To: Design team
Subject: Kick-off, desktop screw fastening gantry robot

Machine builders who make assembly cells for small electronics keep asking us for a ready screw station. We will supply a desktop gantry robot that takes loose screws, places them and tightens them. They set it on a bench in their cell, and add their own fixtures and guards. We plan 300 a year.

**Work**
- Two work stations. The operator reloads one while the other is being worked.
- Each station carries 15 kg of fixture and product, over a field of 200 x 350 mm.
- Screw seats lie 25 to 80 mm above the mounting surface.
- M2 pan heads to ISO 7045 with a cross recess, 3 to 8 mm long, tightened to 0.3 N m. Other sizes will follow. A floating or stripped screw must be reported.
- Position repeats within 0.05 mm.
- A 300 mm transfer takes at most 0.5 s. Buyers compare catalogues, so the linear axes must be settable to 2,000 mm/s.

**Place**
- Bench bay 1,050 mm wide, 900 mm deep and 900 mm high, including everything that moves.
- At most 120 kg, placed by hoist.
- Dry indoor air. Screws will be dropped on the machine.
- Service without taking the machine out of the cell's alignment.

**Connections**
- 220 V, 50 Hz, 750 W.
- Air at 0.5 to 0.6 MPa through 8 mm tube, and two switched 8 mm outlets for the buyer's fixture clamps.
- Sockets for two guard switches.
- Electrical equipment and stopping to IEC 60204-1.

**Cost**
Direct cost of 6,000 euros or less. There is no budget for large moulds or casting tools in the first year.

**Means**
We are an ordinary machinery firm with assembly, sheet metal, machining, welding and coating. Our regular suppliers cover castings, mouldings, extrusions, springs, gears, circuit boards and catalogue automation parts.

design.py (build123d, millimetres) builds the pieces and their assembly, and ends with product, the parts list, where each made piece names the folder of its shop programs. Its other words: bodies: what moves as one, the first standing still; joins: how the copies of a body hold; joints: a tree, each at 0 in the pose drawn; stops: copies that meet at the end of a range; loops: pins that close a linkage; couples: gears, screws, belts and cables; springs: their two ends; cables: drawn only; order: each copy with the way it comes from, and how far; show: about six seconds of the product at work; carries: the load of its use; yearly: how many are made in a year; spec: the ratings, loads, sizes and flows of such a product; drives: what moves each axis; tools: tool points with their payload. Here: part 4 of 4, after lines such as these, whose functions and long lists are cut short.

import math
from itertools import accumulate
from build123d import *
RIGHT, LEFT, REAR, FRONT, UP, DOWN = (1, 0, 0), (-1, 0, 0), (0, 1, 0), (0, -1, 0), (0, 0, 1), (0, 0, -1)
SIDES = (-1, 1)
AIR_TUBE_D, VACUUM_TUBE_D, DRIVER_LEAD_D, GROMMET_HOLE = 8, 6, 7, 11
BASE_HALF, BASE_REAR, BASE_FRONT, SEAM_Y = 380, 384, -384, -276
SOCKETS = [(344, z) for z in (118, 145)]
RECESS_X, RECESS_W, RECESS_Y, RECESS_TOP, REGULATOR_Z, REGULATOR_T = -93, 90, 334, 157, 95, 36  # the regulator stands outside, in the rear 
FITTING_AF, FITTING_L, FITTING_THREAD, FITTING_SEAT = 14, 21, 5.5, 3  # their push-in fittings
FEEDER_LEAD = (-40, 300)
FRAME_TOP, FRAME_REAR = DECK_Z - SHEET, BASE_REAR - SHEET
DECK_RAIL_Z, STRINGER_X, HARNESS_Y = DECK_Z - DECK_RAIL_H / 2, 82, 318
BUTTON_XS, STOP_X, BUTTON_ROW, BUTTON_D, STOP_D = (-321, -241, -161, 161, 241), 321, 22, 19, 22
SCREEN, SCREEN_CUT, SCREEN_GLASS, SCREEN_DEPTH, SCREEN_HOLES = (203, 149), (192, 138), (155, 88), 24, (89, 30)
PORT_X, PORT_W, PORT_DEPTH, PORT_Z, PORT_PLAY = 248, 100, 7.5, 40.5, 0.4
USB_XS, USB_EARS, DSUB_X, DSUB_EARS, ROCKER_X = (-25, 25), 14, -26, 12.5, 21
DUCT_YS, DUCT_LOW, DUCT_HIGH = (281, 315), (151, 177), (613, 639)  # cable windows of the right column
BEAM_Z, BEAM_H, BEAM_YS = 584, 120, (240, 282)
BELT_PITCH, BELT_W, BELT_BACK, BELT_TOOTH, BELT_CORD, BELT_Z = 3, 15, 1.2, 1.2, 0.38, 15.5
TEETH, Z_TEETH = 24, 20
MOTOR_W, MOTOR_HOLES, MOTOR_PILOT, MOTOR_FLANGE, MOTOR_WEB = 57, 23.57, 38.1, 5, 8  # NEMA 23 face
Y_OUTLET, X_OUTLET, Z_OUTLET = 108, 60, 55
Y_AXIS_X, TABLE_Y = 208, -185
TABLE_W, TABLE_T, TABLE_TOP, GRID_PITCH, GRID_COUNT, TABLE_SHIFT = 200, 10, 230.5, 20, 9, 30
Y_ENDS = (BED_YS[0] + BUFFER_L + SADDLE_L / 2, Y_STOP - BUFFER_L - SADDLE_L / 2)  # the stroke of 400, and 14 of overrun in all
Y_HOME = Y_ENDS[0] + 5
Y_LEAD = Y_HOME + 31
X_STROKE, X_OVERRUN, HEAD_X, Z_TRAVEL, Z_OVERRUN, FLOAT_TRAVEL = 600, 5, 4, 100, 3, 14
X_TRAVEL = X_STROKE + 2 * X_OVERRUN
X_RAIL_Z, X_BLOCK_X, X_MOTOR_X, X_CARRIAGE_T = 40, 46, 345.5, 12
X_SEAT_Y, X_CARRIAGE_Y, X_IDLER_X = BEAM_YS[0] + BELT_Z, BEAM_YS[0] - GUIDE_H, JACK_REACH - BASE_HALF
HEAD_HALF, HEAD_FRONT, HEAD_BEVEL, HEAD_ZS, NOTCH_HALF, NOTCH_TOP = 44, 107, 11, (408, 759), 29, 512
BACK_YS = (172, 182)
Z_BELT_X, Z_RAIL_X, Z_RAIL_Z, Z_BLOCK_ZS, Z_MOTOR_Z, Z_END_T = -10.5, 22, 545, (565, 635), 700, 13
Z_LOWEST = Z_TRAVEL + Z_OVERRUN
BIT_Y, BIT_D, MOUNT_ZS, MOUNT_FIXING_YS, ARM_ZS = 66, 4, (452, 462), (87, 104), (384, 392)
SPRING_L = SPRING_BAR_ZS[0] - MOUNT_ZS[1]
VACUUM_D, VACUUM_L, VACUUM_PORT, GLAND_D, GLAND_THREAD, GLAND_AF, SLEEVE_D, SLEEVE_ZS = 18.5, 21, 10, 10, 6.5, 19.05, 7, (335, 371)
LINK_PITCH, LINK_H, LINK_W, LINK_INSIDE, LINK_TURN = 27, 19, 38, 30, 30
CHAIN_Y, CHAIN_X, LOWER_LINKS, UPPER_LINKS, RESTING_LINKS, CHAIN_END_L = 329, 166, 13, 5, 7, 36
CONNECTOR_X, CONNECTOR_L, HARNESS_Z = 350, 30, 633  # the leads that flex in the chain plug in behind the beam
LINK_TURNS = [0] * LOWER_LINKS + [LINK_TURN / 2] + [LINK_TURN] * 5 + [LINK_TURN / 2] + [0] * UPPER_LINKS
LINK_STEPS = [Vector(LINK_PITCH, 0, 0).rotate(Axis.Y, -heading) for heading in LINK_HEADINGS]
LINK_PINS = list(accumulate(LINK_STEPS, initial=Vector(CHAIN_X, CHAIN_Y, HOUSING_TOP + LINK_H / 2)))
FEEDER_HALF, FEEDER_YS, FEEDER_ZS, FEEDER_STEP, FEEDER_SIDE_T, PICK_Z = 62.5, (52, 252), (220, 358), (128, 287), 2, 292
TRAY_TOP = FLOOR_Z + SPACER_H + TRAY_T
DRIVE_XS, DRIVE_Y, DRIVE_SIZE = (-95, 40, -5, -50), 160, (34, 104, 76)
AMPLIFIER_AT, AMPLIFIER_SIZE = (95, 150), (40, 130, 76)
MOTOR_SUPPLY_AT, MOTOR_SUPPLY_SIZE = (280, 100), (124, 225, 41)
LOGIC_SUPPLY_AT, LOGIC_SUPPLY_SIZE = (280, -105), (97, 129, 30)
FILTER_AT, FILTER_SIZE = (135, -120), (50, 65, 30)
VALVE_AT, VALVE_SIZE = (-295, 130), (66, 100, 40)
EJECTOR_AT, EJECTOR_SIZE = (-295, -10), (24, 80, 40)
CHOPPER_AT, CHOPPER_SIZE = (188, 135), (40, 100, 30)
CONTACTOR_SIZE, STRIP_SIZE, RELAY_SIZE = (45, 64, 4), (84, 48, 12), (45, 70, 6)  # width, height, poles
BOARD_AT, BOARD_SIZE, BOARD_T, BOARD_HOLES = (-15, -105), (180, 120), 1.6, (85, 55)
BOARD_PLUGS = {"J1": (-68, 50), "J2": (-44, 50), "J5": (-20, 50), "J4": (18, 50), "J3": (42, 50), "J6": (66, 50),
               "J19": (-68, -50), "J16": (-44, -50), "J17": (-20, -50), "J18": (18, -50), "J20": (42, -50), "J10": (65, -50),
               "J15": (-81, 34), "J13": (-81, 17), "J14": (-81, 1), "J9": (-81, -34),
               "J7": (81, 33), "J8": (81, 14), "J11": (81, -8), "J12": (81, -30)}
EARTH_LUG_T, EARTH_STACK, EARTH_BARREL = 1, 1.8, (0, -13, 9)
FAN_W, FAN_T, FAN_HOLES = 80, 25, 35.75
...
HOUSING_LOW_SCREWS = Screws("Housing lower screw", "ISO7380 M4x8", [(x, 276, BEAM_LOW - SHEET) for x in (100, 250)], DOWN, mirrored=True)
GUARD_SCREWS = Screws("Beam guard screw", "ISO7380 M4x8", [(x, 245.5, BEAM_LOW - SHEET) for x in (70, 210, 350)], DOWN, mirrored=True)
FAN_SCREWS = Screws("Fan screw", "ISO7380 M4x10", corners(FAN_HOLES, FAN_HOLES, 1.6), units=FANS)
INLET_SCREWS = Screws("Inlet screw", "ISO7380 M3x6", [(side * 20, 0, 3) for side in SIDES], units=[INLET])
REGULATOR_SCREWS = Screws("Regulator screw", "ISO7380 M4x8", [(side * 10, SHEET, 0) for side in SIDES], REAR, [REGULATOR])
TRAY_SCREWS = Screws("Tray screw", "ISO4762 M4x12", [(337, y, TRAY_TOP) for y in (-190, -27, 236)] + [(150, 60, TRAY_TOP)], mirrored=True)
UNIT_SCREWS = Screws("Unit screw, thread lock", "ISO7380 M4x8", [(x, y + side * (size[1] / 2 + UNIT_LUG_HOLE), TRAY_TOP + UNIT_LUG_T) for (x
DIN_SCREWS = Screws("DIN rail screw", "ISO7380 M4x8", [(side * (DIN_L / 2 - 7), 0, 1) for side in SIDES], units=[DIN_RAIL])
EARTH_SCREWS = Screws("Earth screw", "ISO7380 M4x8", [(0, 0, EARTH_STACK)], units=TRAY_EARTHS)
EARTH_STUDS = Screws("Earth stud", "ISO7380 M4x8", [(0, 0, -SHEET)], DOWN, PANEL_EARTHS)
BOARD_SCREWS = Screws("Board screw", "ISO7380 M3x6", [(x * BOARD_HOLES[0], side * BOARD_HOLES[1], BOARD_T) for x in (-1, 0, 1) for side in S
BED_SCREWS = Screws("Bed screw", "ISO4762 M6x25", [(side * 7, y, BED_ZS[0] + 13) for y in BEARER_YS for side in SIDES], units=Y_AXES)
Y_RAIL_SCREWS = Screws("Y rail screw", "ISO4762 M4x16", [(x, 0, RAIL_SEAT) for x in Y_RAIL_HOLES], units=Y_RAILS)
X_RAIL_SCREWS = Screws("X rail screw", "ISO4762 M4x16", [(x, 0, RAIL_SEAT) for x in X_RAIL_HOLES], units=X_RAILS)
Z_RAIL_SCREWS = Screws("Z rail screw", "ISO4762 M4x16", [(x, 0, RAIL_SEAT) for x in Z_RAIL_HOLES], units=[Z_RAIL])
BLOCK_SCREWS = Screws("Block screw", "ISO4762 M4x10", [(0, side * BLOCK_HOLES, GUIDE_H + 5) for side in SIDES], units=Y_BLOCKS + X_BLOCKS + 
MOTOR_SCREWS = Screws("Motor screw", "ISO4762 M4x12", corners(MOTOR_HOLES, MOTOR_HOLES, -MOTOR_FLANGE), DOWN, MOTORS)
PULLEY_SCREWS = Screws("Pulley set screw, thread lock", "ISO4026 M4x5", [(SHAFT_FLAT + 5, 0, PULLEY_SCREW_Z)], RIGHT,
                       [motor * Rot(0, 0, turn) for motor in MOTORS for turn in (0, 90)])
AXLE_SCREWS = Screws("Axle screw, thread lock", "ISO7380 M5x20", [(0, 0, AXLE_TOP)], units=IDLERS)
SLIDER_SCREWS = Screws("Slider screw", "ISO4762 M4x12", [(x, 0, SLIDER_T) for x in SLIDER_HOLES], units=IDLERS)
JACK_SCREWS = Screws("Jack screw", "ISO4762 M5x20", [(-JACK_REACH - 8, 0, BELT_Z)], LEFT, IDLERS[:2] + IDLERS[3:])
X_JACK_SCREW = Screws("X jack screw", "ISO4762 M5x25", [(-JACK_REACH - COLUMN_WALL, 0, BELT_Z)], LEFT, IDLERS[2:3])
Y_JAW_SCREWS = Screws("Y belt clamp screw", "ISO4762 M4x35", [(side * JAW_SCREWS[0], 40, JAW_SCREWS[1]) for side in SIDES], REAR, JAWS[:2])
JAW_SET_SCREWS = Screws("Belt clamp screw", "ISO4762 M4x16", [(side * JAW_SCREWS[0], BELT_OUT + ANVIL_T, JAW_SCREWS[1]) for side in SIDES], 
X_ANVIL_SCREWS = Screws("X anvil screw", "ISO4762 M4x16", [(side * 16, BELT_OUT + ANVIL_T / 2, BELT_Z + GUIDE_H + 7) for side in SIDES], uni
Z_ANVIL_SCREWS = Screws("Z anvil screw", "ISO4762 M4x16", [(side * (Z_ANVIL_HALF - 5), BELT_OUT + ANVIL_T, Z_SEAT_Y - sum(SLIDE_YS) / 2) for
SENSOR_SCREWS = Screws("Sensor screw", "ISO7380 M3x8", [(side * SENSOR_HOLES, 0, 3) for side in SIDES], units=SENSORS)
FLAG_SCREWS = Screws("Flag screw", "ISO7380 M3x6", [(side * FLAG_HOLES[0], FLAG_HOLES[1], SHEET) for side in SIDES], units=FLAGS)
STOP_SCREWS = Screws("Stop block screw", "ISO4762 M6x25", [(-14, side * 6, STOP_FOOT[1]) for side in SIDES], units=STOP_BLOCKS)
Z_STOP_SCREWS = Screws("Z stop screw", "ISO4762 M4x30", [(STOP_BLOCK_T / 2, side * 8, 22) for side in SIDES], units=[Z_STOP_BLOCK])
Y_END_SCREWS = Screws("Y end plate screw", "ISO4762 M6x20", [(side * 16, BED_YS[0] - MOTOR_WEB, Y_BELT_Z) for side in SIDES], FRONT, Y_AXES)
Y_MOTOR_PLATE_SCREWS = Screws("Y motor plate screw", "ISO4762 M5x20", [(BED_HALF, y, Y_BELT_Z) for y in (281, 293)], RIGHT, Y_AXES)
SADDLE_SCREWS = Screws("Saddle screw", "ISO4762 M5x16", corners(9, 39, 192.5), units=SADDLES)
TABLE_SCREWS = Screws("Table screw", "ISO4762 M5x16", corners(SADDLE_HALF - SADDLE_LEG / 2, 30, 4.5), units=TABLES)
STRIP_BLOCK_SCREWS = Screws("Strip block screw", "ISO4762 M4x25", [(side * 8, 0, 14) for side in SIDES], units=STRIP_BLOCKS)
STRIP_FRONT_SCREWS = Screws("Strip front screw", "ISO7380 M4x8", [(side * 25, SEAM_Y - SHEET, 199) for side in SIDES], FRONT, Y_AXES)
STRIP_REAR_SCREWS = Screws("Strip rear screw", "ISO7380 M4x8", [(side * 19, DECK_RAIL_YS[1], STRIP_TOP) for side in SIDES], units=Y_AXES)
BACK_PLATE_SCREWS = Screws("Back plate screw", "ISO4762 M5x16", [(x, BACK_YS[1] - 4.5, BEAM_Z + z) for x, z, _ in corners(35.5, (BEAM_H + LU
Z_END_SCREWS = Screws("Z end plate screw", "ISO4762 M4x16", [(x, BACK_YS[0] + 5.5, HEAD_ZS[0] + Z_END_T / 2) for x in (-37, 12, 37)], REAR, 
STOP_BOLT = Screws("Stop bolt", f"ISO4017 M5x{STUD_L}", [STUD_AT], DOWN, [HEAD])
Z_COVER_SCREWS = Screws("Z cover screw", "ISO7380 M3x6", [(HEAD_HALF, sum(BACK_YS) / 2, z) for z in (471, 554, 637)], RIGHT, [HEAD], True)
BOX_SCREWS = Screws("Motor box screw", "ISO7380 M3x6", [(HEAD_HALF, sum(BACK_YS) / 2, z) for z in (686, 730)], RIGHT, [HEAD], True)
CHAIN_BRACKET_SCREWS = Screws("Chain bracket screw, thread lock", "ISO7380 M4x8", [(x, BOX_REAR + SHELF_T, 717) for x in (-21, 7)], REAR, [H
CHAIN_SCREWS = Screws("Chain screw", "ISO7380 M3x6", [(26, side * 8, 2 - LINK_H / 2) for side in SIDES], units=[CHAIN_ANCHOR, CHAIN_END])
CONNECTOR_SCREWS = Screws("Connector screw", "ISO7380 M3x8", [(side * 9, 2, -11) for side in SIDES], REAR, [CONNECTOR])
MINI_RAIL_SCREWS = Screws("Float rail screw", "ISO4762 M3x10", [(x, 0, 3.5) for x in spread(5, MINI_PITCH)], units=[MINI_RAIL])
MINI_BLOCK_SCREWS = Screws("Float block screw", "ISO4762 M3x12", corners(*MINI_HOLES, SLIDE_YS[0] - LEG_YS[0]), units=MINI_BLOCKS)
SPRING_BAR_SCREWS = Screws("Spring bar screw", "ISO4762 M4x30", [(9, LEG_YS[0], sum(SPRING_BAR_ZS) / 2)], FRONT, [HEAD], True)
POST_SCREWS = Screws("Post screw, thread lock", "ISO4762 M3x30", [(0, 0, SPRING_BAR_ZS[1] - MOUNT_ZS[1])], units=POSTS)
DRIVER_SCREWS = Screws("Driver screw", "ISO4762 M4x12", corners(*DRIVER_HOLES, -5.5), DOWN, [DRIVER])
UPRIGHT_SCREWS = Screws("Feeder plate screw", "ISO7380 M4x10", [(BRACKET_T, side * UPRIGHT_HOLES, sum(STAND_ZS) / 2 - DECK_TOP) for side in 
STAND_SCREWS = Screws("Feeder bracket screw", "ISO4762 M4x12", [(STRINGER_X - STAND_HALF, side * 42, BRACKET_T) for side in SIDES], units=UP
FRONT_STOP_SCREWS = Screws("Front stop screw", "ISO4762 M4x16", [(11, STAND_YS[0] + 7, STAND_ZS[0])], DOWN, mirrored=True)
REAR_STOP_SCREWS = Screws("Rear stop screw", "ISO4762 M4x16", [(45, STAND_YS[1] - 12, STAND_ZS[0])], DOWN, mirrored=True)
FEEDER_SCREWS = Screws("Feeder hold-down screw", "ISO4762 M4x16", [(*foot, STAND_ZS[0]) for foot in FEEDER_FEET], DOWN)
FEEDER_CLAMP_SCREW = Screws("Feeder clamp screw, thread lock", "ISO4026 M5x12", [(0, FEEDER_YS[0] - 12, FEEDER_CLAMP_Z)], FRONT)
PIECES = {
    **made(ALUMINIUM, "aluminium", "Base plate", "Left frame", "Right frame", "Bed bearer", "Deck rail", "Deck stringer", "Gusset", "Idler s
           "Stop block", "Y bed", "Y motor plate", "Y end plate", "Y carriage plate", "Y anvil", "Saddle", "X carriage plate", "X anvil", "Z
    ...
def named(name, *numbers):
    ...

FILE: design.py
def nth(name, unit, each):
    """The copies that belong to one unit, counted from 0, where each unit has so many."""
    return named(name, *range(unit * each + 1, (unit + 1) * each + 1))


def screws_of(screws, *units):
    return [copy for unit in units or range(len(screws.places) // screws.each) for copy in nth(screws.name, unit, screws.each)]


def dowels_of(dowels, unit=None):
    return nth(dowels.name, 0, len(dowels.places)) if unit is None else nth(dowels.name, unit, 2)


def z_of(place):
    return [round(n, 6) for n in place.z_axis.direction]


def slide_joint(name, on, moves, at, axis, limits, **more):
    return {"name": name, "type": "slide", "on": on, "moves": moves, "at": list(at.position), "axis": axis, "range": limits, **more}


def hinge(name, on, moves, place, **more):
    return {"name": name, "type": "hinge", "on": on, "moves": moves, "at": list(place.position), "axis": z_of(place), **more}


def head_at(x):
    """X at a place, with the chain rolled along: its bend moves on by one link for two pitches of travel."""
    links, part = divmod(x / (2 * LINK_PITCH), 1)
    turns = dict(enumerate(LINK_TURNS, 1))
    return {"X": x, **{f"chain {n}": (1 - part) * turns.get(n + links, 0) + part * turns.get(n + links + 1, 0) - turns[n] for n in ROLLING_LINKS[:-1]}}


MOTOR_COPIES = ["Y motor-1", "Y motor-2", "X motor-1", "Z motor-1"]
SHAFT_COPIES = [copy.replace("motor", "motor shaft") for copy in MOTOR_COPIES]
PULLEY_COPIES = ["Pulley-1", "Pulley-2", "Pulley-3", "Z pulley-1"]
BELT_COPIES = ["Y belt-1", "Y belt-2", "X belt-1", "Z belt-1"]
CARRIERS = ["frame", "frame", "frame", "head"]
TURN_PER_MM = [-360 / (TEETH * BELT_PITCH)] * 3 + [360 / (Z_TEETH * BELT_PITCH)]
HOLDING_TORQUES = (3, 3, 2.2, 1.2)
PEAK_FORCES = [round(1000 * torque * abs(math.radians(turn))) for torque, turn in zip(HOLDING_TORQUES, TURN_PER_MM)]
Y_RANGE = [end - TABLE_Y for end in Y_ENDS]
X_RANGE = list(about(-HEAD_X, X_TRAVEL))
ROLLING_LINKS = range(RESTING_LINKS + 1, len(LINKS) + 1)  # the others hinge too, but never leave the housing and count as frame

BODIES = {
    "frame": ["Base plate-1"],
    **{f"table {k + 1}": [*(f"{name}-{k + 1}" for name in ("Y carriage plate", "Y anvil", "Belt clamp", "Home flag", "Saddle", "Table")),
                          *nth("Y guide block", k, 4), *screws_of(BLOCK_SCREWS, *range(4 * k, 4 * k + 4)), *dowels_of(SADDLE_DOWELS, k), *dowels_of(TABLE_DOWELS, k),
                          *(copy for screws in (Y_JAW_SCREWS, FLAG_SCREWS, SADDLE_SCREWS, TABLE_SCREWS) for copy in screws_of(screws, k))] for k in range(2)},
    "head": ["X carriage plate-1", "X anvil-1", "Belt clamp-3", "X home flag-1", *nth("X guide block", 0, 4), "Z back plate-1", "Z end plate-1", "Stop bolt nut-1",
             "Z rail-1", "Z motor-1", "Z belt-1", "Idler slider-4", "Idler axle-4", *nth("Bearing inner ring", 3, 2), "Home sensor-4", "Z stop block-1", "Z buffer-1",
             "Z cover-1", "Z cover cap-1", "Motor box-1", "Motor box back-1", "Grommet-1", "Grommet-2", "Chain bracket-1", "Chain end-1",
             "Box clinch nut-1", "Box clinch nut-2", "Edge trim-2", "Stop bolt bumper-1", "Cable tie-1", "Cable tie-2", *dowels_of(HEAD_DOWELS),
             *screws_of(BLOCK_SCREWS, 8, 9, 10, 11), *screws_of(JAW_SET_SCREWS, 0), *screws_of(FLAG_SCREWS, 2), *screws_of(Z_STOP_SCREWS),
             *screws_of(JACK_SCREWS, 2), *screws_of(CHAIN_SCREWS, 1),
             *(copy for screws in (MOTOR_SCREWS, AXLE_SCREWS, SLIDER_SCREWS, SENSOR_SCREWS) for copy in screws_of(screws, 3)),
             *(copy for screws in (X_ANVIL_SCREWS, BACK_PLATE_SCREWS, Z_END_SCREWS, STOP_BOLT, Z_RAIL_SCREWS, Z_COVER_SCREWS, BOX_SCREWS, CHAIN_BRACKET_SCREWS)
               for copy in screws_of(screws))],
    "Z slide": ["Z slide-1", "Z anvil-1", "Belt clamp-4", "Home flag-3", "Z guide block-1", "Z guide block-2", "Float rail-1", "Float bar-1",
                *screws_of(BLOCK_SCREWS, 12, 13), *screws_of(JAW_SET_SCREWS, 1), *screws_of(FLAG_SCREWS, 3), *screws_of(Z_ANVIL_SCREWS),
                *screws_of(MINI_RAIL_SCREWS), *screws_of(SPRING_BAR_SCREWS)],
    "driver": ["Driver mount-1", "Float block-1", "Float post-1", "Driver spring-1", "Driver base-1", "Driver case-1", "Driver cap-1", "Driver plug ring-1",
               "Driver plug-1", "Driver nose-1", *screws_of(MINI_BLOCK_SCREWS, 0), *screws_of(POST_SCREWS, 0), *screws_of(DRIVER_SCREWS)],
    "bit": ["Driver spindle-1", "Bit-1"],
    "nozzle": ["Nozzle bracket-1", "Float block-2", "Float post-2", "Nozzle spring-1", "Vacuum body-1", "Bit guide-1", "Nozzle sleeve-1", "Nozzle fitting-1",
               *screws_of(MINI_BLOCK_SCREWS, 1), *screws_of(POST_SCREWS, 1)],
    **{f"{axis} rotor": [SHAFT_COPIES[k], PULLEY_COPIES[k], *screws_of(PULLEY_SCREWS, 2 * k, 2 * k + 1)] for k, axis in enumerate(AXES)},
    **{f"{axis} idler": [f"Idler-{k + 1}", *nth("Bearing outer ring", k, 2)] for k, axis in enumerate(AXES)},
    **{f"link {n}": [f"Chain link-{n}"] for n in ROLLING_LINKS},
}

JOINTS = [
    slide_joint("Y1", "frame", "table 1", FLAGS[0], REAR, Y_RANGE),
    slide_joint("Y2", "frame", "table 2", FLAGS[1], REAR, Y_RANGE),
    slide_joint("X", "frame", "head", HEAD * Pos(0, X_CARRIAGE_Y, BEAM_Z), RIGHT, X_RANGE),
    slide_joint("Z", "head", "Z slide", Z_BLOCKS[0], DOWN, [-Z_OVERRUN, Z_LOWEST], after=head_at(8 * LINK_PITCH)),  # over the feeder the controller ends Z at the pick point
    slide_joint("driver float", "Z slide", "driver", MINI_BLOCKS[0], UP, [0, FLOAT_TRAVEL]),
    slide_joint("nozzle float", "Z slide", "nozzle", MINI_BLOCKS[1], UP, [0, FLOAT_TRAVEL]),
    hinge("spindle", "driver", "bit", DRIVER * Pos(0, 0, -20)),
    *(hinge(f"{axis} motor", CARRIERS[k], f"{axis} rotor", MOTORS[k]) for k, axis in enumerate(AXES)),
    *(hinge(f"{axis} idler", CARRIERS[k], f"{axis} idler", IDLERS[k] * Pos(0, 0, BELT_Z)) for k, axis in enumerate(AXES)),
    *(hinge(f"chain {n}", f"link {n - 1}" if n > ROLLING_LINKS[0] else "frame", f"link {n}", facing(LINK_PINS[n - 1], REAR), limp=True,
            range=[-LINK_TURNS[n - 1] - (8 if n > ROLLING_LINKS[0] else 0), LINK_TURN + 1 - LINK_TURNS[n - 1]]) for n in ROLLING_LINKS),
]


def traverse(start, end):
    way = 1 if end > start else -1
    return [{"move": head_at(2 * LINK_PITCH * k), "seconds": 0.1, "steady": True} for k in range(start + way, end + way, way)]


def fasten(links, turns):
    """Picks a screw from the feeder, carries it to a table, drives it and comes back."""
    return [{"move": {"Z": SLEEVE_ZS[0] - PICK_Z - 0.5}, "seconds": 0.3}, {"move": {"Z": 0}, "seconds": 0.3},
            *traverse(0, links), {"move": {"Z": Z_TRAVEL - 10}, "seconds": 0.4},
            {"move": {"Z": Z_TRAVEL, "nozzle float": 10, "driver float": 4, "spindle": -360 * turns}, "seconds": 0.6, "steady": True},
            {"move": {"Z": 0, "nozzle float": 0, "driver float": 0}, "seconds": 0.4}, *traverse(links, 0)]


SHOW = [{"move": {"Y1": BIT_Y - TABLE_Y}, "seconds": 0.7}, *fasten(-4, 3), {"move": {"Y1": 0, "Y2": BIT_Y - TABLE_Y}, "seconds": 0.7}, *fasten(4, 6),
        {"move": {"Y2": 0}, "seconds": 0.7}]


# Order of assembly

OFF_THE_TEETH = BELT_TOOTH + 0.3


def put(names, way=None, travel=60):
    step = {"put": [names] if isinstance(names, str) else list(names)}
    return [{**step, "from": list(way), "travel": travel} if way else step]


def threaded(name):
    # A belt is slipped over its wheels with the idler slid back, and the chain is laid in with its links snapped together
    return [{"put": [name], "in_place": "threaded"}]


def drive_in(screws, *units):
    """One step for each way that the set's screws come from."""
    ways = {}
    for copy in screws_of(screws, *units):
        ways.setdefault(tuple(z_of(screws.places[int(copy.rpartition("-")[2]) - 1])), []).append(copy)
    return [step for way, names in ways.items() for step in put(names, way, screws.length + 30)]


def group(name, steps, way, travel=100):
    return [{"group": name, "steps": steps}, *put("@" + name, way, travel)]


def motor_steps(k):
    out = z_of(MOTORS[k])
    unit = put([MOTOR_COPIES[k], SHAFT_COPIES[k]]) + put(PULLEY_COPIES[k], out) + drive_in(PULLEY_SCREWS, 2 * k, 2 * k + 1)
    return group(f"{AXES[k]} motor", unit, [-n for n in out]) + drive_in(MOTOR_SCREWS, k)


def idler_steps(k):
    out = z_of(IDLERS[k])
    near, far = ([f"Bearing {ring} ring-{2 * k + n}" for ring in ("inner", "outer")] for n in (1, 2))
    wheel = put(f"Idler-{k + 1}") + put(near, [-n for n in out], 20) + put(far, out, 20)
    return (put(f"Idler slider-{k + 1}", out) + drive_in(SLIDER_SCREWS, k) + group(f"{AXES[k]} idler", wheel, out) + put(f"Idler axle-{k + 1}", out)
            + drive_in(AXLE_SCREWS, k) + put(f"Home sensor-{k + 1}", z_of(SENSORS[k])) + drive_in(SENSOR_SCREWS, k) + threaded(BELT_COPIES[k]))


def clamp_steps(k, anvil):
    return [{"put": [f"Belt clamp-{k + 1}"], "path": [list(JAWS[k].y_axis.direction * -OFF_THE_TEETH), (0, -50, 0)]}] + put(anvil, FRONT) + drive_in(JAW_SET_SCREWS, k - 2)


def saddle_steps(k):
    return group(f"saddle {k + 1}", put(f"Saddle-{k + 1}") + put(dowels_of(SADDLE_DOWELS, k), DOWN) + put(dowels_of(TABLE_DOWELS, k), UP), UP)


def y_axis_steps(k):
    n = k + 1
    bed = (put(f"Y bed-{n}") + put(nth("Y rail", k, 2), UP) + drive_in(Y_RAIL_SCREWS, 2 * k, 2 * k + 1) + put(nth("Y guide block", k, 4), FRONT, 130)
           + put(f"Stop block-{n}", UP) + drive_in(STOP_SCREWS, k) + put(f"Buffer-{n}", FRONT, 15)
           + group(f"Y{n} end", put(f"Y end plate-{n}") + put(f"Buffer-{n + 2}", REAR, 15), FRONT) + drive_in(Y_END_SCREWS, k)
           + put(f"Y motor plate-{n}", RIGHT) + drive_in(Y_MOTOR_PLATE_SCREWS, k) + motor_steps(k) + idler_steps(k) + drive_in(JACK_SCREWS, k))
    carriage = put(f"Y carriage plate-{n}") + put(f"Home flag-{n}", DOWN) + drive_in(FLAG_SCREWS, k)
    return (group(f"Y{n} bed", bed, UP) + drive_in(BED_SCREWS, k) + group(f"Y{n} carriage", carriage, UP) + drive_in(BLOCK_SCREWS, *range(4 * k, 4 * k + 4))
            + put(f"Y anvil-{n}", RIGHT, 40) + [{"put": [f"Belt clamp-{n}"], "path": [(0, 0, -OFF_THE_TEETH), (40, 0, 0)]}] + drive_in(Y_JAW_SCREWS, k))


def float_steps(k, carrier, coil):
    unit = put(carrier) + put(f"Float post-{k + 1}", UP) + put(coil, UP, 80)
    return group(f"float {k + 1}", unit, FRONT) + drive_in(MINI_BLOCK_SCREWS, k) + drive_in(POST_SCREWS, k)


def one_by_one(names, way, travel=60):
    return [step for name in names for step in put(name, way, travel)]


def earth_steps(k):
    return drive_in(EARTH_STUDS, k) + one_by_one([f"Earth lug-{k + 4}", f"Earth lock washer-{k + 4}", f"Earth nut-{k + 1}"], z_of(PANEL_EARTHS[k]))


OUT, IN = z_of(PANEL), [-n for n in z_of(PANEL)]
CAP_COPIES = ["Reset cap-1", "Start cap-1", "Retry cap-1", "Stop cap-1", "Start cap-2"]
FRAME_STEPS = (put("Base plate-1") + put(nth("Foot", 0, 4), DOWN, 20) + put(nth("Bed bearer", 0, 2), UP) + put(dowels_of(BED_DOWELS), UP)
               + group("left frame", put("Left frame-1") + put(dowels_of(COLUMN_DOWELS, 0), LEFT), LEFT)
               + group("right frame", put("Right frame-1") + put(dowels_of(COLUMN_DOWELS, 1), RIGHT), RIGHT) + drive_in(BASE_SCREWS) + drive_in(BEARER_SCREWS))
DECK_FRAME_STEPS = put("Deck rail-1") + put(nth("Deck stringer", 0, 2), REAR) + put("Deck rail-2", REAR) + drive_in(STRINGER_SCREWS)
DIN_STEPS = put("DIN rail-1") + one_by_one(["Terminal strip-1", "Safety relay-1"], LEFT, 170) + one_by_one(nth("Contactor", 0, 2), RIGHT, 130)
TRAY_STEPS = (put("Electrical tray-1") + put([*nth("Stepper drive", 0, 4), "Servo amplifier-1", "48 V power supply-1", "24 V power supply-1", "Mains filter-1",
                                              "Valve manifold-1", "Vacuum ejector-1", "Braking chopper-1"], UP) + drive_in(UNIT_SCREWS)
              + group("DIN rail", DIN_STEPS, UP) + drive_in(DIN_SCREWS)
              + put(nth("Earth lug", 0, 3), UP) + put(nth("Earth lock washer", 0, 3), UP) + drive_in(EARTH_SCREWS)
              + put(nth("Board spacer", 0, 6), UP) + put("Controller board-1", UP) + drive_in(BOARD_SCREWS))
LEFT_PANEL_STEPS = put("Left panel-1") + put(named("Panel clinch nut", 1, 2), DOWN, 10)
RIGHT_PANEL_STEPS = put("Right panel-1") + put(named("Panel clinch nut", 4, 5), DOWN, 10)
LEFT_CORNER_STEPS = (put("Left corner panel-1") + put("Panel clinch nut-3", DOWN, 10) + put(nth("Air union", 0, 3) + nth("Side socket", 0, 2), LEFT)
                     + put(nth("Air union nut", 0, 3) + nth("Side socket nut", 0, 2), RIGHT))
RIGHT_CORNER_STEPS = put("Right corner panel-1") + put("Panel clinch nut-6", DOWN, 10)
REGULATOR_STEPS = put("Air regulator-1") + put("Regulator fitting-1", LEFT) + put("Regulator fitting-2", RIGHT)
REAR_PANEL_STEPS = (put("Rear panel-1") + put("Regulator recess-1", FRONT) + put("Grommet-3", RIGHT, 20) + put("Grommet-4", LEFT, 20)
                    + put([*nth("Inlet clinch nut", 0, 2), "Fan-1"], FRONT) + put(["Fan guard-1", "Mains inlet-1"], REAR) + group("regulator", REGULATOR_STEPS, REAR)
                    + drive_in(FAN_SCREWS, 0) + drive_in(INLET_SCREWS) + drive_in(REGULATOR_SCREWS) + earth_steps(0))
X_CARRIAGE_STEPS = put("X carriage plate-1") + put(dowels_of(HEAD_DOWELS), FRONT) + put("X home flag-1", REAR) + drive_in(FLAG_SCREWS, 2)
# On X and Z the clamp is closed on the belt in the open, and the carriage is then screwed to its anvil
BEAM_STEPS = (put("Beam-1") + put(dowels_of(BEAM_DOWELS, 0), LEFT) + put(dowels_of(BEAM_DOWELS, 1), RIGHT) + put("Harness connector-1", REAR) + drive_in(CONNECTOR_SCREWS)
              + put(nth("X rail", 0, 2), FRONT) + drive_in(X_RAIL_SCREWS) + put(nth("X guide block", 0, 4), RIGHT, 450) + motor_steps(2) + idler_steps(2)
              + clamp_steps(2, "X anvil-1") + group("X carriage", X_CARRIAGE_STEPS, FRONT) + drive_in(BLOCK_SCREWS, 8, 9, 10, 11) + drive_in(X_ANVIL_SCREWS))

GANTRY_STEPS = (group("left column", put("Left column-1") + put(named("Buffer", 5, 7), RIGHT, 15), LEFT) + drive_in(COLUMN_BOLTS)[:1]
                + group("beam", BEAM_STEPS, RIGHT) + drive_in(BEAM_BOLTS)[:1]
                + group("right column", put("Right column-1") + put(named("Buffer", 6, 8), LEFT, 15), RIGHT) + drive_in(COLUMN_BOLTS)[1:] + drive_in(BEAM_BOLTS)[1:]
                + put(nth("Gusset", 0, 2), DOWN) + drive_in(GUSSET_TOP_SCREWS) + drive_in(GUSSET_SIDE_SCREWS)
                + drive_in(X_JACK_SCREW) + put(nth("Column cap", 0, 2), UP) + drive_in(CAP_SCREWS)
                + put(nth("Cover spacer", 0, 4), FRONT) + put("Beam cover-1", FRONT) + drive_in(BEAM_COVER_SCREWS) + put("Beam guard-1", DOWN) + drive_in(GUARD_SCREWS))
HOUSING_STEPS = (put("Beam housing-1") + put("Housing end-1", LEFT) + put("Housing end-2", RIGHT)
                 + [{"put": nth("Chain clinch nut", 0, 2), "path": [(0, 0, -10), (0, -140, 0)]}, {"put": ["Edge trim-1"], "path": [(12, 0, 0), (0, 0, 20)]}]
                 + put("Fan-2", FRONT, 150) + put("Fan guard-2", REAR) + drive_in(FAN_SCREWS, 1))
Z_AXIS_STEPS = (put("Z back plate-1", FRONT) + drive_in(BACK_PLATE_SCREWS) + put("Z rail-1", FRONT) + drive_in(Z_RAIL_SCREWS) + put(nth("Z guide block", 0, 2), UP, 220)
                + group("Z stop", put("Z stop block-1") + put("Z buffer-1", DOWN, 15), FRONT) + drive_in(Z_STOP_SCREWS)
                + put("Z end plate-1", FRONT) + drive_in(Z_END_SCREWS) + motor_steps(3) + idler_steps(3) + drive_in(JACK_SCREWS, 2)
                + put("Stop bolt nut-1", DOWN) + drive_in(STOP_BOLT) + put("Stop bolt bumper-1", UP) + clamp_steps(3, "Z anvil-1"))
SLIDE_STEPS = (put("Z slide-1") + put("Float rail-1", FRONT) + drive_in(MINI_RAIL_SCREWS) + put(nth("Float block", 0, 2), DOWN, 100) + put("Float bar-1", FRONT)
               + drive_in(SPRING_BAR_SCREWS) + put("Home flag-3", REAR) + drive_in(FLAG_SCREWS, 3)
               + float_steps(1, "Nozzle bracket-1", "Nozzle spring-1") + float_steps(0, "Driver mount-1", "Driver spring-1"))
DRIVER_STEPS = (put(["Driver nose-1", "Driver spindle-1"]) + one_by_one(["Driver base-1", "Driver case-1", "Driver cap-1", "Driver plug ring-1", "Driver plug-1"], UP)
                + put("Bit-1", DOWN))
BOX_STEPS = (put("Motor box-1") + put("Motor box back-1", REAR) + put(nth("Box clinch nut", 0, 2), FRONT, 140) + put(nth("Grommet", 0, 2), RIGHT)
             + put("Edge trim-2", DOWN))
NOZZLE_STEPS = put("Vacuum body-1") + put("Nozzle sleeve-1", DOWN) + put("Nozzle fitting-1", RIGHT)
# The shell is welded and coated before its fittings go in; buttons, switch and screen arrive whole
CONSOLE_STEPS = (put("Console face-1") + put("Left cheek-1", DOWN) + put("Right cheek-1", DOWN) + put(["USB plate-1", "Power plate-1"], DOWN) + put("Console floor-1", DOWN)
                 + [{"put": nth("Console clinch nut", 0, 4), "path": [(0, -4, 0), (0, 0, -50), (0, 60, 0)]}] + earth_steps(1)
                 + put([*nth("Push button", 0, 5), "Emergency stop-1", "Touch screen-1"], OUT)
                 + put([*CAP_COPIES, "Emergency stop head-1", "Screen display-1"], OUT)
                 + put([*nth("Button nut", 0, 5), "Emergency stop nut-1"], IN, 45) + put(nth("Screen clamp", 0, 4), IN, 45) + drive_in(SCREEN_SCREWS)
                 + put([*nth("USB socket", 0, 2), "Debug socket-1"], REAR) + drive_in(USB_SCREWS) + drive_in(DSUB_SCREWS)
                 + one_by_one(["Power switch-1", "Power rocker-1"], FRONT))
FEEDER_STEPS = (put("Feeder body-1") + put("Feeder side-1", LEFT) + put("Feeder side-2", RIGHT) + put(["Feeder lid-1", "Feeder escapement-1"], UP, 100)
                + put(nth("Feeder sensor", 0, 2), UP) + one_by_one(["Feeder keypad-1", "Feeder counter-1"], FRONT))
STAND_STEPS = (put("Feeder plate-1") + put(["Feeder front stop-1", "Feeder rear stop-1"], UP) + drive_in(FRONT_STOP_SCREWS) + drive_in(REAR_STOP_SCREWS)
               + put("Feeder bracket-1", LEFT) + put("Feeder bracket-2", RIGHT) + drive_in(UPRIGHT_SCREWS) + group("feeder", FEEDER_STEPS, UP)
               + drive_in(FEEDER_CLAMP_SCREW) + drive_in(FEEDER_SCREWS))

ORDER = (FRAME_STEPS + put(nth("Tray spacer", 0, 8), UP) + group("tray", TRAY_STEPS, UP, 160) + drive_in(TRAY_SCREWS) + y_axis_steps(0) + y_axis_steps(1)
         + group("deck frame", DECK_FRAME_STEPS, UP) + drive_in(DECK_RAIL_SCREWS)
         + group("left corner", LEFT_CORNER_STEPS, LEFT) + group("right corner", RIGHT_CORNER_STEPS, RIGHT) + put(named("Lifting plug", 2, 4), UP)
         + group("console", CONSOLE_STEPS, FRONT) + drive_in(CONSOLE_SCREWS) + drive_in(CONSOLE_FLOOR_SCREWS)
         + group("rear panel", REAR_PANEL_STEPS, REAR) + drive_in(REAR_SCREWS)
         + saddle_steps(0) + saddle_steps(1) + drive_in(SADDLE_SCREWS) + put(nth("Strip block", 0, 4), UP) + drive_in(STRIP_BLOCK_SCREWS)
         + put(nth("Cover strip", 0, 2), UP) + drive_in(STRIP_FRONT_SCREWS) + drive_in(STRIP_REAR_SCREWS)
         + GANTRY_STEPS + group("beam housing", HOUSING_STEPS, REAR, 150) + drive_in(HOUSING_TOP_SCREWS) + drive_in(HOUSING_LOW_SCREWS)
         + group("left panel", LEFT_PANEL_STEPS, LEFT) + group("right panel", RIGHT_PANEL_STEPS, RIGHT) + drive_in(PANEL_SCREWS) + put(named("Lifting plug", 1, 3), UP)
         + Z_AXIS_STEPS + group("Z slide", SLIDE_STEPS, FRONT) + drive_in(BLOCK_SCREWS, 12, 13) + drive_in(Z_ANVIL_SCREWS)
         + group("nozzle", NOZZLE_STEPS, FRONT) + put("Bit guide-1", UP, 30) + group("screwdriver", DRIVER_STEPS, UP, 140) + drive_in(DRIVER_SCREWS)
         + group("Z cover", put("Z cover-1") + put("Z cover cap-1", UP), UP, 360) + drive_in(Z_COVER_SCREWS)
         + group("motor box", BOX_STEPS, UP) + drive_in(BOX_SCREWS) + put("Chain bracket-1", REAR) + drive_in(CHAIN_BRACKET_SCREWS)
         + put(["Centre deck-1", *nth("Side deck", 0, 2)], REAR, 680) + put("Deck grommet-1", UP) + drive_in(DECK_END_SCREWS) + drive_in(DECK_SIDE_SCREWS)
         + put(nth("Table", 0, 2), UP) + drive_in(TABLE_SCREWS) + group("feeder stand", STAND_STEPS, REAR, 400) + drive_in(STAND_SCREWS)
         + put(["Chain anchor-1", "Chain end-1"], UP) + drive_in(CHAIN_SCREWS) + [step for link in nth("Chain link", 0, len(LINKS)) for step in threaded(link)]
         + [{"put": nth("Cable tie", 0, 2), "in_place": "tied"}])


# Cables and tubes

def way(body, points, radius):
    """The points of a cable that follows a line of corners, each rounded."""
    line = [Vector(*point) for point in points]
    legs = [b - a for a, b in zip(line, line[1:])]
    spots = [(line[0], legs[0])]
    for k, (before, after) in enumerate(zip(legs, legs[1:])):
        room = min(before.length / (2.05 if k else 1.02), after.length / (2.05 if k < len(legs) - 2 else 1.02))
        back = min(radius * math.tan(math.radians(before.get_angle(after)) / 2), room)
        spots += [(line[k + 1] - before.normalized() * back, before), (line[k + 1] + after.normalized() * back, after)]
    return [[body, list(spot), list(heading.normalized())] for spot, heading in [*spots, (line[-1], legs[-1])]]


def cable(d, *points, finish="black rubber", then=()):
    return {"d": d, "finish": finish, "through": way("frame", points, 3.6 * d) + list(then)}


def jumper(d, start, end, height, *via, finish="black rubber"):
    """From one terminal up to a height, across, and down on to another."""
    return cable(d, start, *[(x, y, height) for x, y, *_ in (start, *via, end)], end, finish=finish)


def lead(d, start, height, *points, **more):
    """From a terminal up to a height, and on through points; those without a height keep it."""
    return cable(d, start, *[(*point, height)[:3] for point in (start[:2], *points)], **more)


def terminal(at, size, x=0, y=0):
    return at[0] + x, at[1] + y, TRAY_TOP + size[2]


def drive_plug(k, y):
    return terminal((DRIVE_XS[k], DRIVE_Y), DRIVE_SIZE, 0, y)


def board_plug(name):
    return tuple((BOARD * Pos(*BOARD_PLUGS[name], BOARD_T)).position)


def din_terminal(place, size, n, side):
    width, height, poles = size
    return tuple((place * Pos(spread(poles, width / poles)[n], side * 22, height - 14)).position)


def strip_terminal(n, side):
    return din_terminal(TERMINALS, STRIP_SIZE, n, side)


def contactor_terminal(k, n, side):
    return din_terminal(CONTACTORS[k], CONTACTOR_SIZE, n, side)


def relay_terminal(n, side):
    return din_terminal(RELAY, RELAY_SIZE, n, side)


def back_of(place, *depths):
    return [tuple((place * Pos(0, 0, -depth)).position) for depth in depths]


def tied(k, tube=False):
    """Where the screwdriver's lead, or the vacuum tube beside it, passes a cable tie."""
    return ["head", list((TIES[k] * Pos(tube * (DRIVER_LEAD_D + VACUUM_TUBE_D) / 2, 0)).position), z_of(TIES[k])]


def up_the_column(y, x, low, high):
    return [(x, y, low), (x, y, high)]


def to_head(d, lane, start, height, *points, finish="black rubber", inside=(), then=()):
    """Two leads: one over the Y2 bed and up the right column to the connector, one through the chain into the motor box; lane is the place across the chain."""
    y, chain_y, (lower, upper) = sum(DUCT_YS) / 2 + 1.5 + lane, CHAIN_Y + lane, (LINK_PINS[0].Z, LINK_PINS[-1].Z)
    plug, socket = about(CONNECTOR_X, CONNECTOR_L)
    fixed = [*points, (40 - lane, HARNESS_Y + lane, 178), (285, HARNESS_Y + lane, 178), (335, y, 168), *up_the_column(y, 405.5, 168, HARNESS_Z), (socket, y, HARNESS_Z)]
    rising = [*((*point, HARNESS_Z) for point in ((plug, y), (plug - 10, y), (280, chain_y), (260, chain_y))),
              (222, chain_y, lower), (LINK_PINS[RESTING_LINKS].X + LINK_PITCH / 2, chain_y, lower)]
    chain = [[f"link {n}", list(LINK_PINS[n - 1] + LINK_STEPS[n - 1] / 2 + Vector(0, lane, 0)), list(LINK_STEPS[n - 1].normalized())] for n in ROLLING_LINKS]
    entry = 698 - lane
    head = [(-10, chain_y, upper), (33, chain_y, upper), (33, chain_y, entry), (33, 278, entry), *inside]
    return [lead(d, start, height, *fixed, finish=finish),
            cable(d, *rising, finish=finish, then=[*chain, *way("head", [(HEAD_X + x, *rest) for x, *rest in head], 3.6 * d), *then])]


def to_beam(d, y, start, height, *points, end):
    """Under the Y2 bed, up the right column and over the X motor."""
    return lead(d, start, height, *points, (300, y, 95), (330, y, 156), *up_the_column(y, 397, 156, 625), *end)


def to_console(d, start, x, end, finish="black rubber"):
    """Over the front bearer, then along the console."""
    return lead(d, start, 140, (x, -236), (x, -268, 118), *end, finish=finish)


RED_WIRE, BLUE_WIRE, EARTH_WIRE, AIR_TUBE = "red plastic", "blue plastic", "#9ab520 plastic", "#2a7fd4 plastic"
Y_PLUGS = [[tuple((motor * Pos(-MOTOR_W / 2 - 2, side * 4.5, -Y_OUTLET)).position) for side in SIDES] for motor in MOTORS[:2]]
X_PLUG = (X_MOTOR_X - MOTOR_W / 2 - 2, X_SEAT_Y + MOTOR_WEB + X_OUTLET)
Z_PLUG = (MOTORS[3].position.X - HEAD_X + MOTOR_W / 2 + 2, BACK_YS[1] + Z_OUTLET)
ROCKER = PORTS[1] * Pos(ROCKER_X, 0)
BARRELS = [tuple((place * Pos(EARTH_BARREL)).position) for place in TRAY_EARTHS + PANEL_EARTHS]
VALVE_REAR = VALVE_AT[1] + VALVE_SIZE[1] / 2
FITTING_MOUTH = NOZZLE_FITTING.position + Vector(5, 0, 0)

CABLES = [
    # Mains: two cores each, and the earth
    cable(6, *back_of(INLET * Pos(-6, 0), 24), (311, 290, 85), (311, 225, 95), (322, 190, 100), (322, -180, 100), (315, -240, 85), (275, -305, PORT_Z),
          *back_of(ROCKER * Pos(6, 0), 22)),
    lead(6, terminal(FILTER_AT, FILTER_SIZE, 0, -22), 110, (190, -183), (280, -183, 95), (280, -235, 85), (263, -305, PORT_Z), *back_of(ROCKER * Pos(-6, 0), 22)),
    jumper(5, terminal(FILTER_AT, FILTER_SIZE, -8, 22), terminal(MOTOR_SUPPLY_AT, MOTOR_SUPPLY_SIZE, 15, -95), 117),
    jumper(5, terminal(FILTER_AT, FILTER_SIZE, 8, 22), terminal(LOGIC_SUPPLY_AT, LOGIC_SUPPLY_SIZE, -15, -20), 104),
    lead(3, BARRELS[0], 90, (200, 236), (299, 236), (299, 300, 80), *back_of(INLET * Pos(6, 0), 24), finish=EARTH_WIRE),
    lead(3, BARRELS[1], BARRELS[3][2], BARRELS[3], finish=EARTH_WIRE),
    jumper(3, BARRELS[2], BARRELS[4], 88, finish=EARTH_WIRE),
    # 48 V and 24 V
    jumper(3.5, terminal(MOTOR_SUPPLY_AT, MOTOR_SUPPLY_SIZE, -20, -70), contactor_terminal(1, 3, -1), 120, finish=RED_WIRE),
    jumper(3.5, terminal(MOTOR_SUPPLY_AT, MOTOR_SUPPLY_SIZE, -20, -85), contactor_terminal(1, 2, -1), 120, (155, -16), finish=BLUE_WIRE),
    jumper(3.5, contactor_terminal(1, 3, 1), contactor_terminal(0, 3, 1), 132, (115, 56), finish=RED_WIRE),
    jumper(3.5, contactor_terminal(1, 2, 1), contactor_terminal(0, 2, 1), 124, (104, 56), finish=BLUE_WIRE),
    jumper(3.5, contactor_terminal(0, 3, -1), strip_terminal(7, -1), 132, finish=RED_WIRE),
    jumper(3.5, contactor_terminal(0, 2, -1), strip_terminal(9, -1), 124, finish=BLUE_WIRE),
    jumper(5, strip_terminal(10, 1), terminal(CHOPPER_AT, CHOPPER_SIZE, 0, -40), 112, (50, 68), (150, 72)),
    *(jumper(5, strip_terminal(n, 1), drive_plug(k, -40), 152) for k, n in enumerate((3, 9, 7, 5))),
    jumper(5, strip_terminal(11, 1), terminal(AMPLIFIER_AT, AMPLIFIER_SIZE, 0, -50), 152),
    jumper(4, terminal(LOGIC_SUPPLY_AT, LOGIC_SUPPLY_SIZE, -15, 50), strip_terminal(2, -1), 118, (20, -28)),
    jumper(4, strip_terminal(0, -1), board_plug("J1"), 108),
    lead(3, strip_terminal(0, 1), 140, (-27, 90), (-27, 330), (-33, FRAME_REAR - FAN_T, 132)),
    to_beam(2.5, 312, strip_terminal(1, 1), 144, (17, 95), (17, 312), (60, 312, 95), end=[(230, 312, 625), (215, 343, 610), (135 + FAN_W / 2, 343, 610)]),
    # Controller to drives, contactor, valves, sensors and feeder
    *(jumper(4, board_plug(f"J{k + 2}"), drive_plug(k, -20), 157) for k in range(4)),
    jumper(5, board_plug("J6"), terminal(AMPLIFIER_AT, AMPLIFIER_SIZE, 0, -25), 157),
    jumper(3, board_plug("J7"), contactor_terminal(0, 0, -1), 140),
    lead(3, board_plug("J9"), 100, (-Y_AXIS_X, Y_LEAD), (-Y_AXIS_X, Y_LEAD, 157), (-Y_AXIS_X, Y_HOME + 3.5, 157)),
    lead(3, board_plug("J10"), 119, (170, Y_LEAD), (Y_AXIS_X, Y_LEAD, 105), (Y_AXIS_X, Y_LEAD, 157), (Y_AXIS_X, Y_HOME + 3.5, 157)),
    to_beam(3, 306, board_plug("J11"), 170, (66, 60), (66, 306), (66, 306, 95),
            end=[(240, 292, 625), (180, 273, 600), (-230, 273, X_SENSOR_Z), (X_LEAD_X, 273, X_SENSOR_Z), (X_LEAD_X, X_SEAT_Y - 7, X_SENSOR_Z),
                 (SENSORS[2].position.X + 3.5, X_SEAT_Y - 7, X_SENSOR_Z)]),
    jumper(3, board_plug("J13"), terminal(EJECTOR_AT, EJECTOR_SIZE, 0, -28), 110),
    jumper(4, board_plug("J15"), terminal(VALVE_AT, VALVE_SIZE, 20, -20), 114, (-150, 20)),
    lead(4, board_plug("J14"), 146, (-72, 20), (-72, 235), FEEDER_LEAD, (*FEEDER_LEAD, 245), (FEEDER_LEAD[0], FEEDER_YS[1], 245)),
    # Safety relay to the stop button, guard sockets, reset button, controller and contactors
    to_console(4, relay_terminal(4, -1), 90, back_of(STOP_BUTTON, 74, 42)),
    *(lead(4, relay_terminal(k, 1), 130 + 6 * k, (-135, 42 + 8 * k), (-135, 42 + 8 * k, low), (-135, 285, low), (-325, 285, low), (-325, y, z), (12 - BASE_HALF, y, z))
      for k, (low, (y, z)) in enumerate(zip((90, 95), SOCKETS))),
    to_console(3, relay_terminal(0, -1), -86, back_of(BUTTONS[0] * Pos(4, 0), 68, 30)),
    jumper(4, relay_terminal(2, -1), board_plug("J20"), 134),
    jumper(4, relay_terminal(5, 1), contactor_terminal(0, 0, 1), 136, (-30, 20), (35, 20)),
    jumper(4, contactor_terminal(0, 1, 1), contactor_terminal(1, 0, 1), 140),
    # Console
    *(to_console(3, board_plug("J16"), math.copysign(40 + abs(x) / 8, x), back_of(button, 68, 30)) for x, button in zip(BUTTON_XS, BUTTONS)),
    lead(4, board_plug("J17"), 145, (-10, -238), (-10, -250, 80), *back_of(PANEL * Pos(-10, 0), 60, SCREEN_DEPTH)),
    to_console(4, board_plug("J18"), 30, back_of(PORTS[1] * Pos(DSUB_X, 0), 70, 16)),
    to_console(4, board_plug("J19"), -95, back_of(PORTS[0] * Pos(USB_XS[0], 0), 80, 28)),
    cable(4, *back_of(PANEL * Pos(-60, 0), SCREEN_DEPTH, 55), *back_of(PORTS[0] * Pos(USB_XS[1], 0), 60, 28)),
    # Motors and encoders
    *(lead(d, drive_plug(0, y), high, (DRIVE_XS[0], lane), (DRIVE_XS[0], lane, 100), (x, lane, 100), (x, lane, z), (x, end, z))
      for d, y, high, lane, (x, end, z) in zip((5.5, 5), (40, 20), (160, 153), (244, 237), Y_PLUGS[0])),
    *(lead(d, drive_plug(1, y), 153 + k * 4, (x, 250, z + 6), (x, 275, z), (x, end, z)) for k, (d, y, (x, end, z)) in enumerate(zip((5.5, 5), (40, 20), Y_PLUGS[1]))),
    *(to_beam(d, y, drive_plug(2, along), high, (DRIVE_XS[2], y), (40, y, 95), end=[(x, y, 625), (x, X_PLUG[1], z), (*X_PLUG, z)])
      for d, y, along, high, x, z in ((5.5, 290, 40, 154, 280, BEAM_Z + 4), (5, 298, 20, 162, 270, BEAM_Z - 4))),
    *to_head(5.5, -11.5, drive_plug(3, 40), 168, (-30, 270, 177), inside=[(37, Z_PLUG[1], Z_MOTOR_Z + 5), (*Z_PLUG, Z_MOTOR_Z + 5)]),
    *to_head(5, 8, drive_plug(3, 20), 177, (-50, 300), inside=[(37, Z_PLUG[1], Z_MOTOR_Z - 5), (*Z_PLUG, Z_MOTOR_Z - 5)]),
    jumper(3, board_plug("J8"), drive_plug(3, 0), 172),
    *to_head(3, 12.5, board_plug("J12"), 178, (22, 60), (22, 280),
            inside=[(33, 200, 690), (32, 169, 692), (Z_SENSOR_AT[0] + 5, 169, 684), (Z_SENSOR_AT[0] + 5, 169, Z_SENSOR_AT[1] + 3.5)]),
    *to_head(DRIVER_LEAD_D, -4.7, terminal(AMPLIFIER_AT, AMPLIFIER_SIZE, 0, 40), 156, (55, 222), (40, 262, 178),
            inside=[(16, 244, 744), (16, 192, 744), (HEAD_HALF + 2, 192, 744)],
            then=[["head", [90, 166, 785], [0.55, -0.55, 0.6]], tied(0), ["head", [160, 91, 755], [0, -0.4, -1]], tied(1), ["driver", [78, 73, 683], [-0.9, -0.1, -0.3]],
                  ["driver", list((DRIVER * BOOT[-1]).position), [-n for n in z_of(BOOT[-1])]]]),
    # Air: inlet, regulator, then a valve each for two fixture clamps, the ejector and its blow-off port; vacuum to the nozzle
    # The blow-off valve has no exhaust, so that at rest it seals the vacuum line
    cable(AIR_TUBE_D, *back_of(AIR_UNIONS[2], 12, 50), (-280, AIR_Y, REGULATOR_Z), *back_of(REGULATOR_PORTS[0], -FITTING_SEAT), finish=AIR_TUBE),
    cable(AIR_TUBE_D, *back_of(REGULATOR_PORTS[1], -FITTING_SEAT), (-20, AIR_Y, REGULATOR_Z), (-20, 290, 80), (-305, 290, 80), (-305, VALVE_REAR, 80), finish=AIR_TUBE),
    *(cable(AIR_TUBE_D, *back_of(union, 12, 60 + 45 * k), (45 * k - 320, 280, 66), (45 * k - 320, VALVE_REAR, 66), finish=AIR_TUBE)
      for k, union in enumerate(AIR_UNIONS[:2])),
    *(jumper(6, terminal(VALVE_AT, VALVE_SIZE, 8 * side, -38), terminal(EJECTOR_AT, EJECTOR_SIZE, 4 * side, 28), 120, finish=AIR_TUBE) for side in SIDES),
    *to_head(VACUUM_TUBE_D, 2.2, terminal(EJECTOR_AT, EJECTOR_SIZE), 118, (-110, 60), (-62, 75, 150), (-62, 130, 178), (-62, 305, 178), finish="clear",
            inside=[(30, 235, 722), (22, 192, 726), (HEAD_HALF + 2, 192, 726)],
            then=[["head", [94, 162, 776], [0.55, -0.5, 0.65]], tied(0, tube=True), ["head", [166, 94, 754], [0, -0.4, -1]], tied(1, tube=True), ["head", [155, 82, 640], [0.3, 0, -1]],
                  ["nozzle", [220, 75, 490], [0, -0.05, -1]], ["nozzle", [100, 66, 393], [-0.93, 0, -0.35]],
                  ["nozzle", list(FITTING_MOUTH + Vector(10, 0, 0)), LEFT], ["nozzle", list(FITTING_MOUTH), LEFT]]),
]

product = {
    "name": "Desktop screw fastening gantry robot",
    "yearly": 300,
    "pieces": PIECES,
    "bodies": BODIES,

    "joins": [
        # TIG seams, ground flush before coating
        *([a, b, "weld"] for a, b in (("Left cheek-1", "Console face-1"), ("Right cheek-1", "Console face-1"), ("USB plate-1", "Console face-1"),
                                      ("Power plate-1", "Console face-1"), ("USB plate-1", "Left cheek-1"), ("Power plate-1", "Right cheek-1"),
                                      ("Console floor-1", "Console face-1"), ("Console floor-1", "Left cheek-1"), ("Console floor-1", "Right cheek-1"),
                                      ("Z cover cap-1", "Z cover-1"), ("Motor box back-1", "Motor box-1"), ("Regulator recess-1", "Rear panel-1"),
                                      ("Housing end-1", "Beam housing-1"), ("Housing end-2", "Beam housing-1"))),
        *([nut, f"{side} {panel}-1", "press"] for k, side in enumerate(("Left", "Right"))
          for nut, panel in zip(nth("Panel clinch nut", k, 3), ("panel", "panel", "corner panel"))),
        *([nut, "Rear panel-1", "press"] for nut in nth("Inlet clinch nut", 0, 2)),
        *([nut, "Beam housing-1", "press"] for nut in nth("Chain clinch nut", 0, 2)),
        *([nut, "Motor box back-1", "press"] for nut in nth("Box clinch nut", 0, 2)),
        *([nut, "Console face-1", "press"] for nut in nth("Console clinch nut", 0, 4)),
        *([f"Bed dowel-{k + 1}", f"Bed bearer-{k % 2 + 1}", "press"] for k in range(4)),
        *([dowel, frame, "press"] for k, frame in enumerate(("Left frame-1", "Right frame-1")) for dowel in dowels_of(COLUMN_DOWELS, k)),
        *([dowel, "Beam-1", "press"] for dowel in dowels_of(BEAM_DOWELS)),
        *([dowel, "X carriage plate-1", "press"] for dowel in dowels_of(HEAD_DOWELS)),
        *([dowel, f"Saddle-{k + 1}", "press"] for k in range(2) for dowel in dowels_of(SADDLE_DOWELS, k) + dowels_of(TABLE_DOWELS, k)),
        *([ring, f"Idler-{k + 1}", "press"] for k in range(4) for ring in nth("Bearing outer ring", k, 2)),
        ["Screen display-1", "Touch screen-1", "glue"], ["Power switch-1", "Power plate-1", "snap"],
        *([unit, "DIN rail-1", "clamp"] for unit in ("Contactor-1", "Contactor-2", "Terminal strip-1", "Safety relay-1")),
        ["Edge trim-1", "Beam housing-1", "clamp"], ["Edge trim-2", "Motor box back-1", "clamp"],
    ],
    "joints": JOINTS,
    "stops": [
        *({"joint": f"Y{n}", "at": at, "between": [f"Y carriage plate-{n}", f"Buffer-{n + offset}"]} for n in (1, 2) for at, offset in zip(Y_RANGE, (2, 0))),
        *({"joint": "X", "at": at, "between": ["X carriage plate-1", buffer]} for at, buffer in zip(2 * X_RANGE, named("Buffer", 5, 6, 7, 8))),
        {"joint": "Z", "at": -Z_OVERRUN, "between": ["Z slide-1", "Z buffer-1"]},
        {"joint": "Z", "at": Z_LOWEST, "between": ["Z anvil-1", "Stop bolt bumper-1"]},
        *({"joint": joint, "at": at, "between": [f"{name}-{n}", "Float bar-1"]}
          for n, joint in enumerate(("driver float", "nozzle float"), 1) for at, name in ((0, POST_SCREWS.name), (FLOAT_TRAVEL, "Float post"))),
    ],
    "loops": [{"between": [f"link {len(LINKS)}", "head"], "at": list(LINK_PINS[-1]), "axis": REAR}],
    "couples": [
        *({"follows": f"{axis} motor", "drive": axis, "ratio": TURN_PER_MM[k], "between": [PULLEY_COPIES[k], f"Belt clamp-{k + 1}"], "belt": BELT_COPIES[k]}
          for k, axis in enumerate(AXES)),
        *({"follows": f"{axis} idler", "drive": f"{axis} motor", "between": [f"Idler-{k + 1}", PULLEY_COPIES[k]], "belt": BELT_COPIES[k]} for k, axis in enumerate(AXES)),
    ],
    "springs": [{"copy": f"{body.title()} spring-1", "from": [body, list(post.position)], "to": ["Z slide", list(post.position + Vector(0, 0, SPRING_L))]}
                for body, post in zip(("driver", "nozzle"), POSTS)],
    "drives": [
        # Peak is the motor's holding torque. Rated is half of it and holds to about 800 mm/s; a third of that is left at the highest speed that can be set.
        # The controller ramps X at 8 and Z at 20 m/s2; a table with 15 kg ramps at 5 m/s2 to 1000 mm/s, and only a light one runs faster.
        *({"joint": axis, "by": [MOTOR_COPIES[k], SHAFT_COPIES[k]], "rated": PEAK_FORCES[k] // 2, "peak": PEAK_FORCES[k], "speed": 2000, "brake": axis == "Z"}
          for k, axis in enumerate(AXES)),
        {"joint": "spindle", "by": ["Driver case-1", "Driver spindle-1"], "rated": 0.45, "peak": 0.9, "speed": 18000},
    ],
    "tools": [{"on": "Bit-1", "at": [HEAD_X, BIT_Y, SLEEVE_ZS[0] + 2], "payload_kg": 0.01},
              *({"on": f"Table-{n}", "at": [side * Y_AXIS_X, TABLE_Y, TABLE_TOP], "payload_kg": 15} for n, side in enumerate(SIDES, 1))],
    "carries": [{"on": [table], "newtons": 150} for table in nth("Table", 0, 2)],
    # Rails
    #   220 V 3.4 A: fused inlet, rocker, filter, then both supplies; the earth core ends on its own screw in the tray.
    #   Earth wires run on from the tray to studs on the rear panel and the console; the other panels are earthed by their screws, on masked seats.
    #   48 V 10.4 A: 500 W supply, two contactors in series, terminal strip, then four stepper drives and the servo amplifier.
    #   The braking chopper lies on the drives' side of the contactors and burns what braking returns above 53 V, up to 470 W.
    #   24 V 4.5 A: 100 W supply, terminal strip, then fans, safety relay and controller, which feeds screen, feeder, sensors, valves, brake and contactor coil.
    #   5 V 0.5 A: made on the controller, for its logic and the drives' opto inputs.
    # Loads
    #   Y1, Y2, X, Z motors (4 A) and encoders: Stepper drive 1 to 4 (6 A peak), a motor and an encoder cable each; step, direction, enable and alarm on J2 to J5.
    #   Screwdriver: servo amplifier, 7 mm cable; start, reverse, done and not-good on J6, with RS-485 that sets the torque and reads torque and turns back.
    #   Z brake: J8; its lead is drawn to the Z drive's plug, and runs on from there in two cores of the motor cable
    #   Home sensors: J9 to J12. Vacuum switch: J13. Feeder: J14. Valves: J15. Buttons: J16. Screen: J17. Debug: J18. USB: J19.
    # Stop, IEC 60204-1 category 1
    #   Both contacts of the emergency stop and both guard sockets lie in the safety relay's two channels; links on its terminals bridge a socket without a guard.
    #   Its instant contact (J20) has the controller brake the axes. After 0.3 s, whatever the controller does, one delayed contact drops Contactor 2,
    #   and the other (J20) takes the feed from Contactor 1 (J7), the Z brake and the valves, which vent. Logic stays live.
    #   It closes again only on the reset button's second contact, through the mirror contacts of both contactors.
    "cables": CABLES,
    "order": ORDER,
    "show": SHOW,
    # The head is 759 high, and the chain stands above it. The 0.85 bar in the nozzle is a vacuum
    "spec": {"size": [830, 768, None], "grams": 100000, "volts": 220, "watts": 750,
             "flows": [{"of": "air", "bar": 0.85, "in": [HEAD_X + 1.8, BIT_Y, SLEEVE_ZS[0] + 1], "out": list((NOZZLE_FITTING * Pos(0, 0, 10)).position)}]},
}
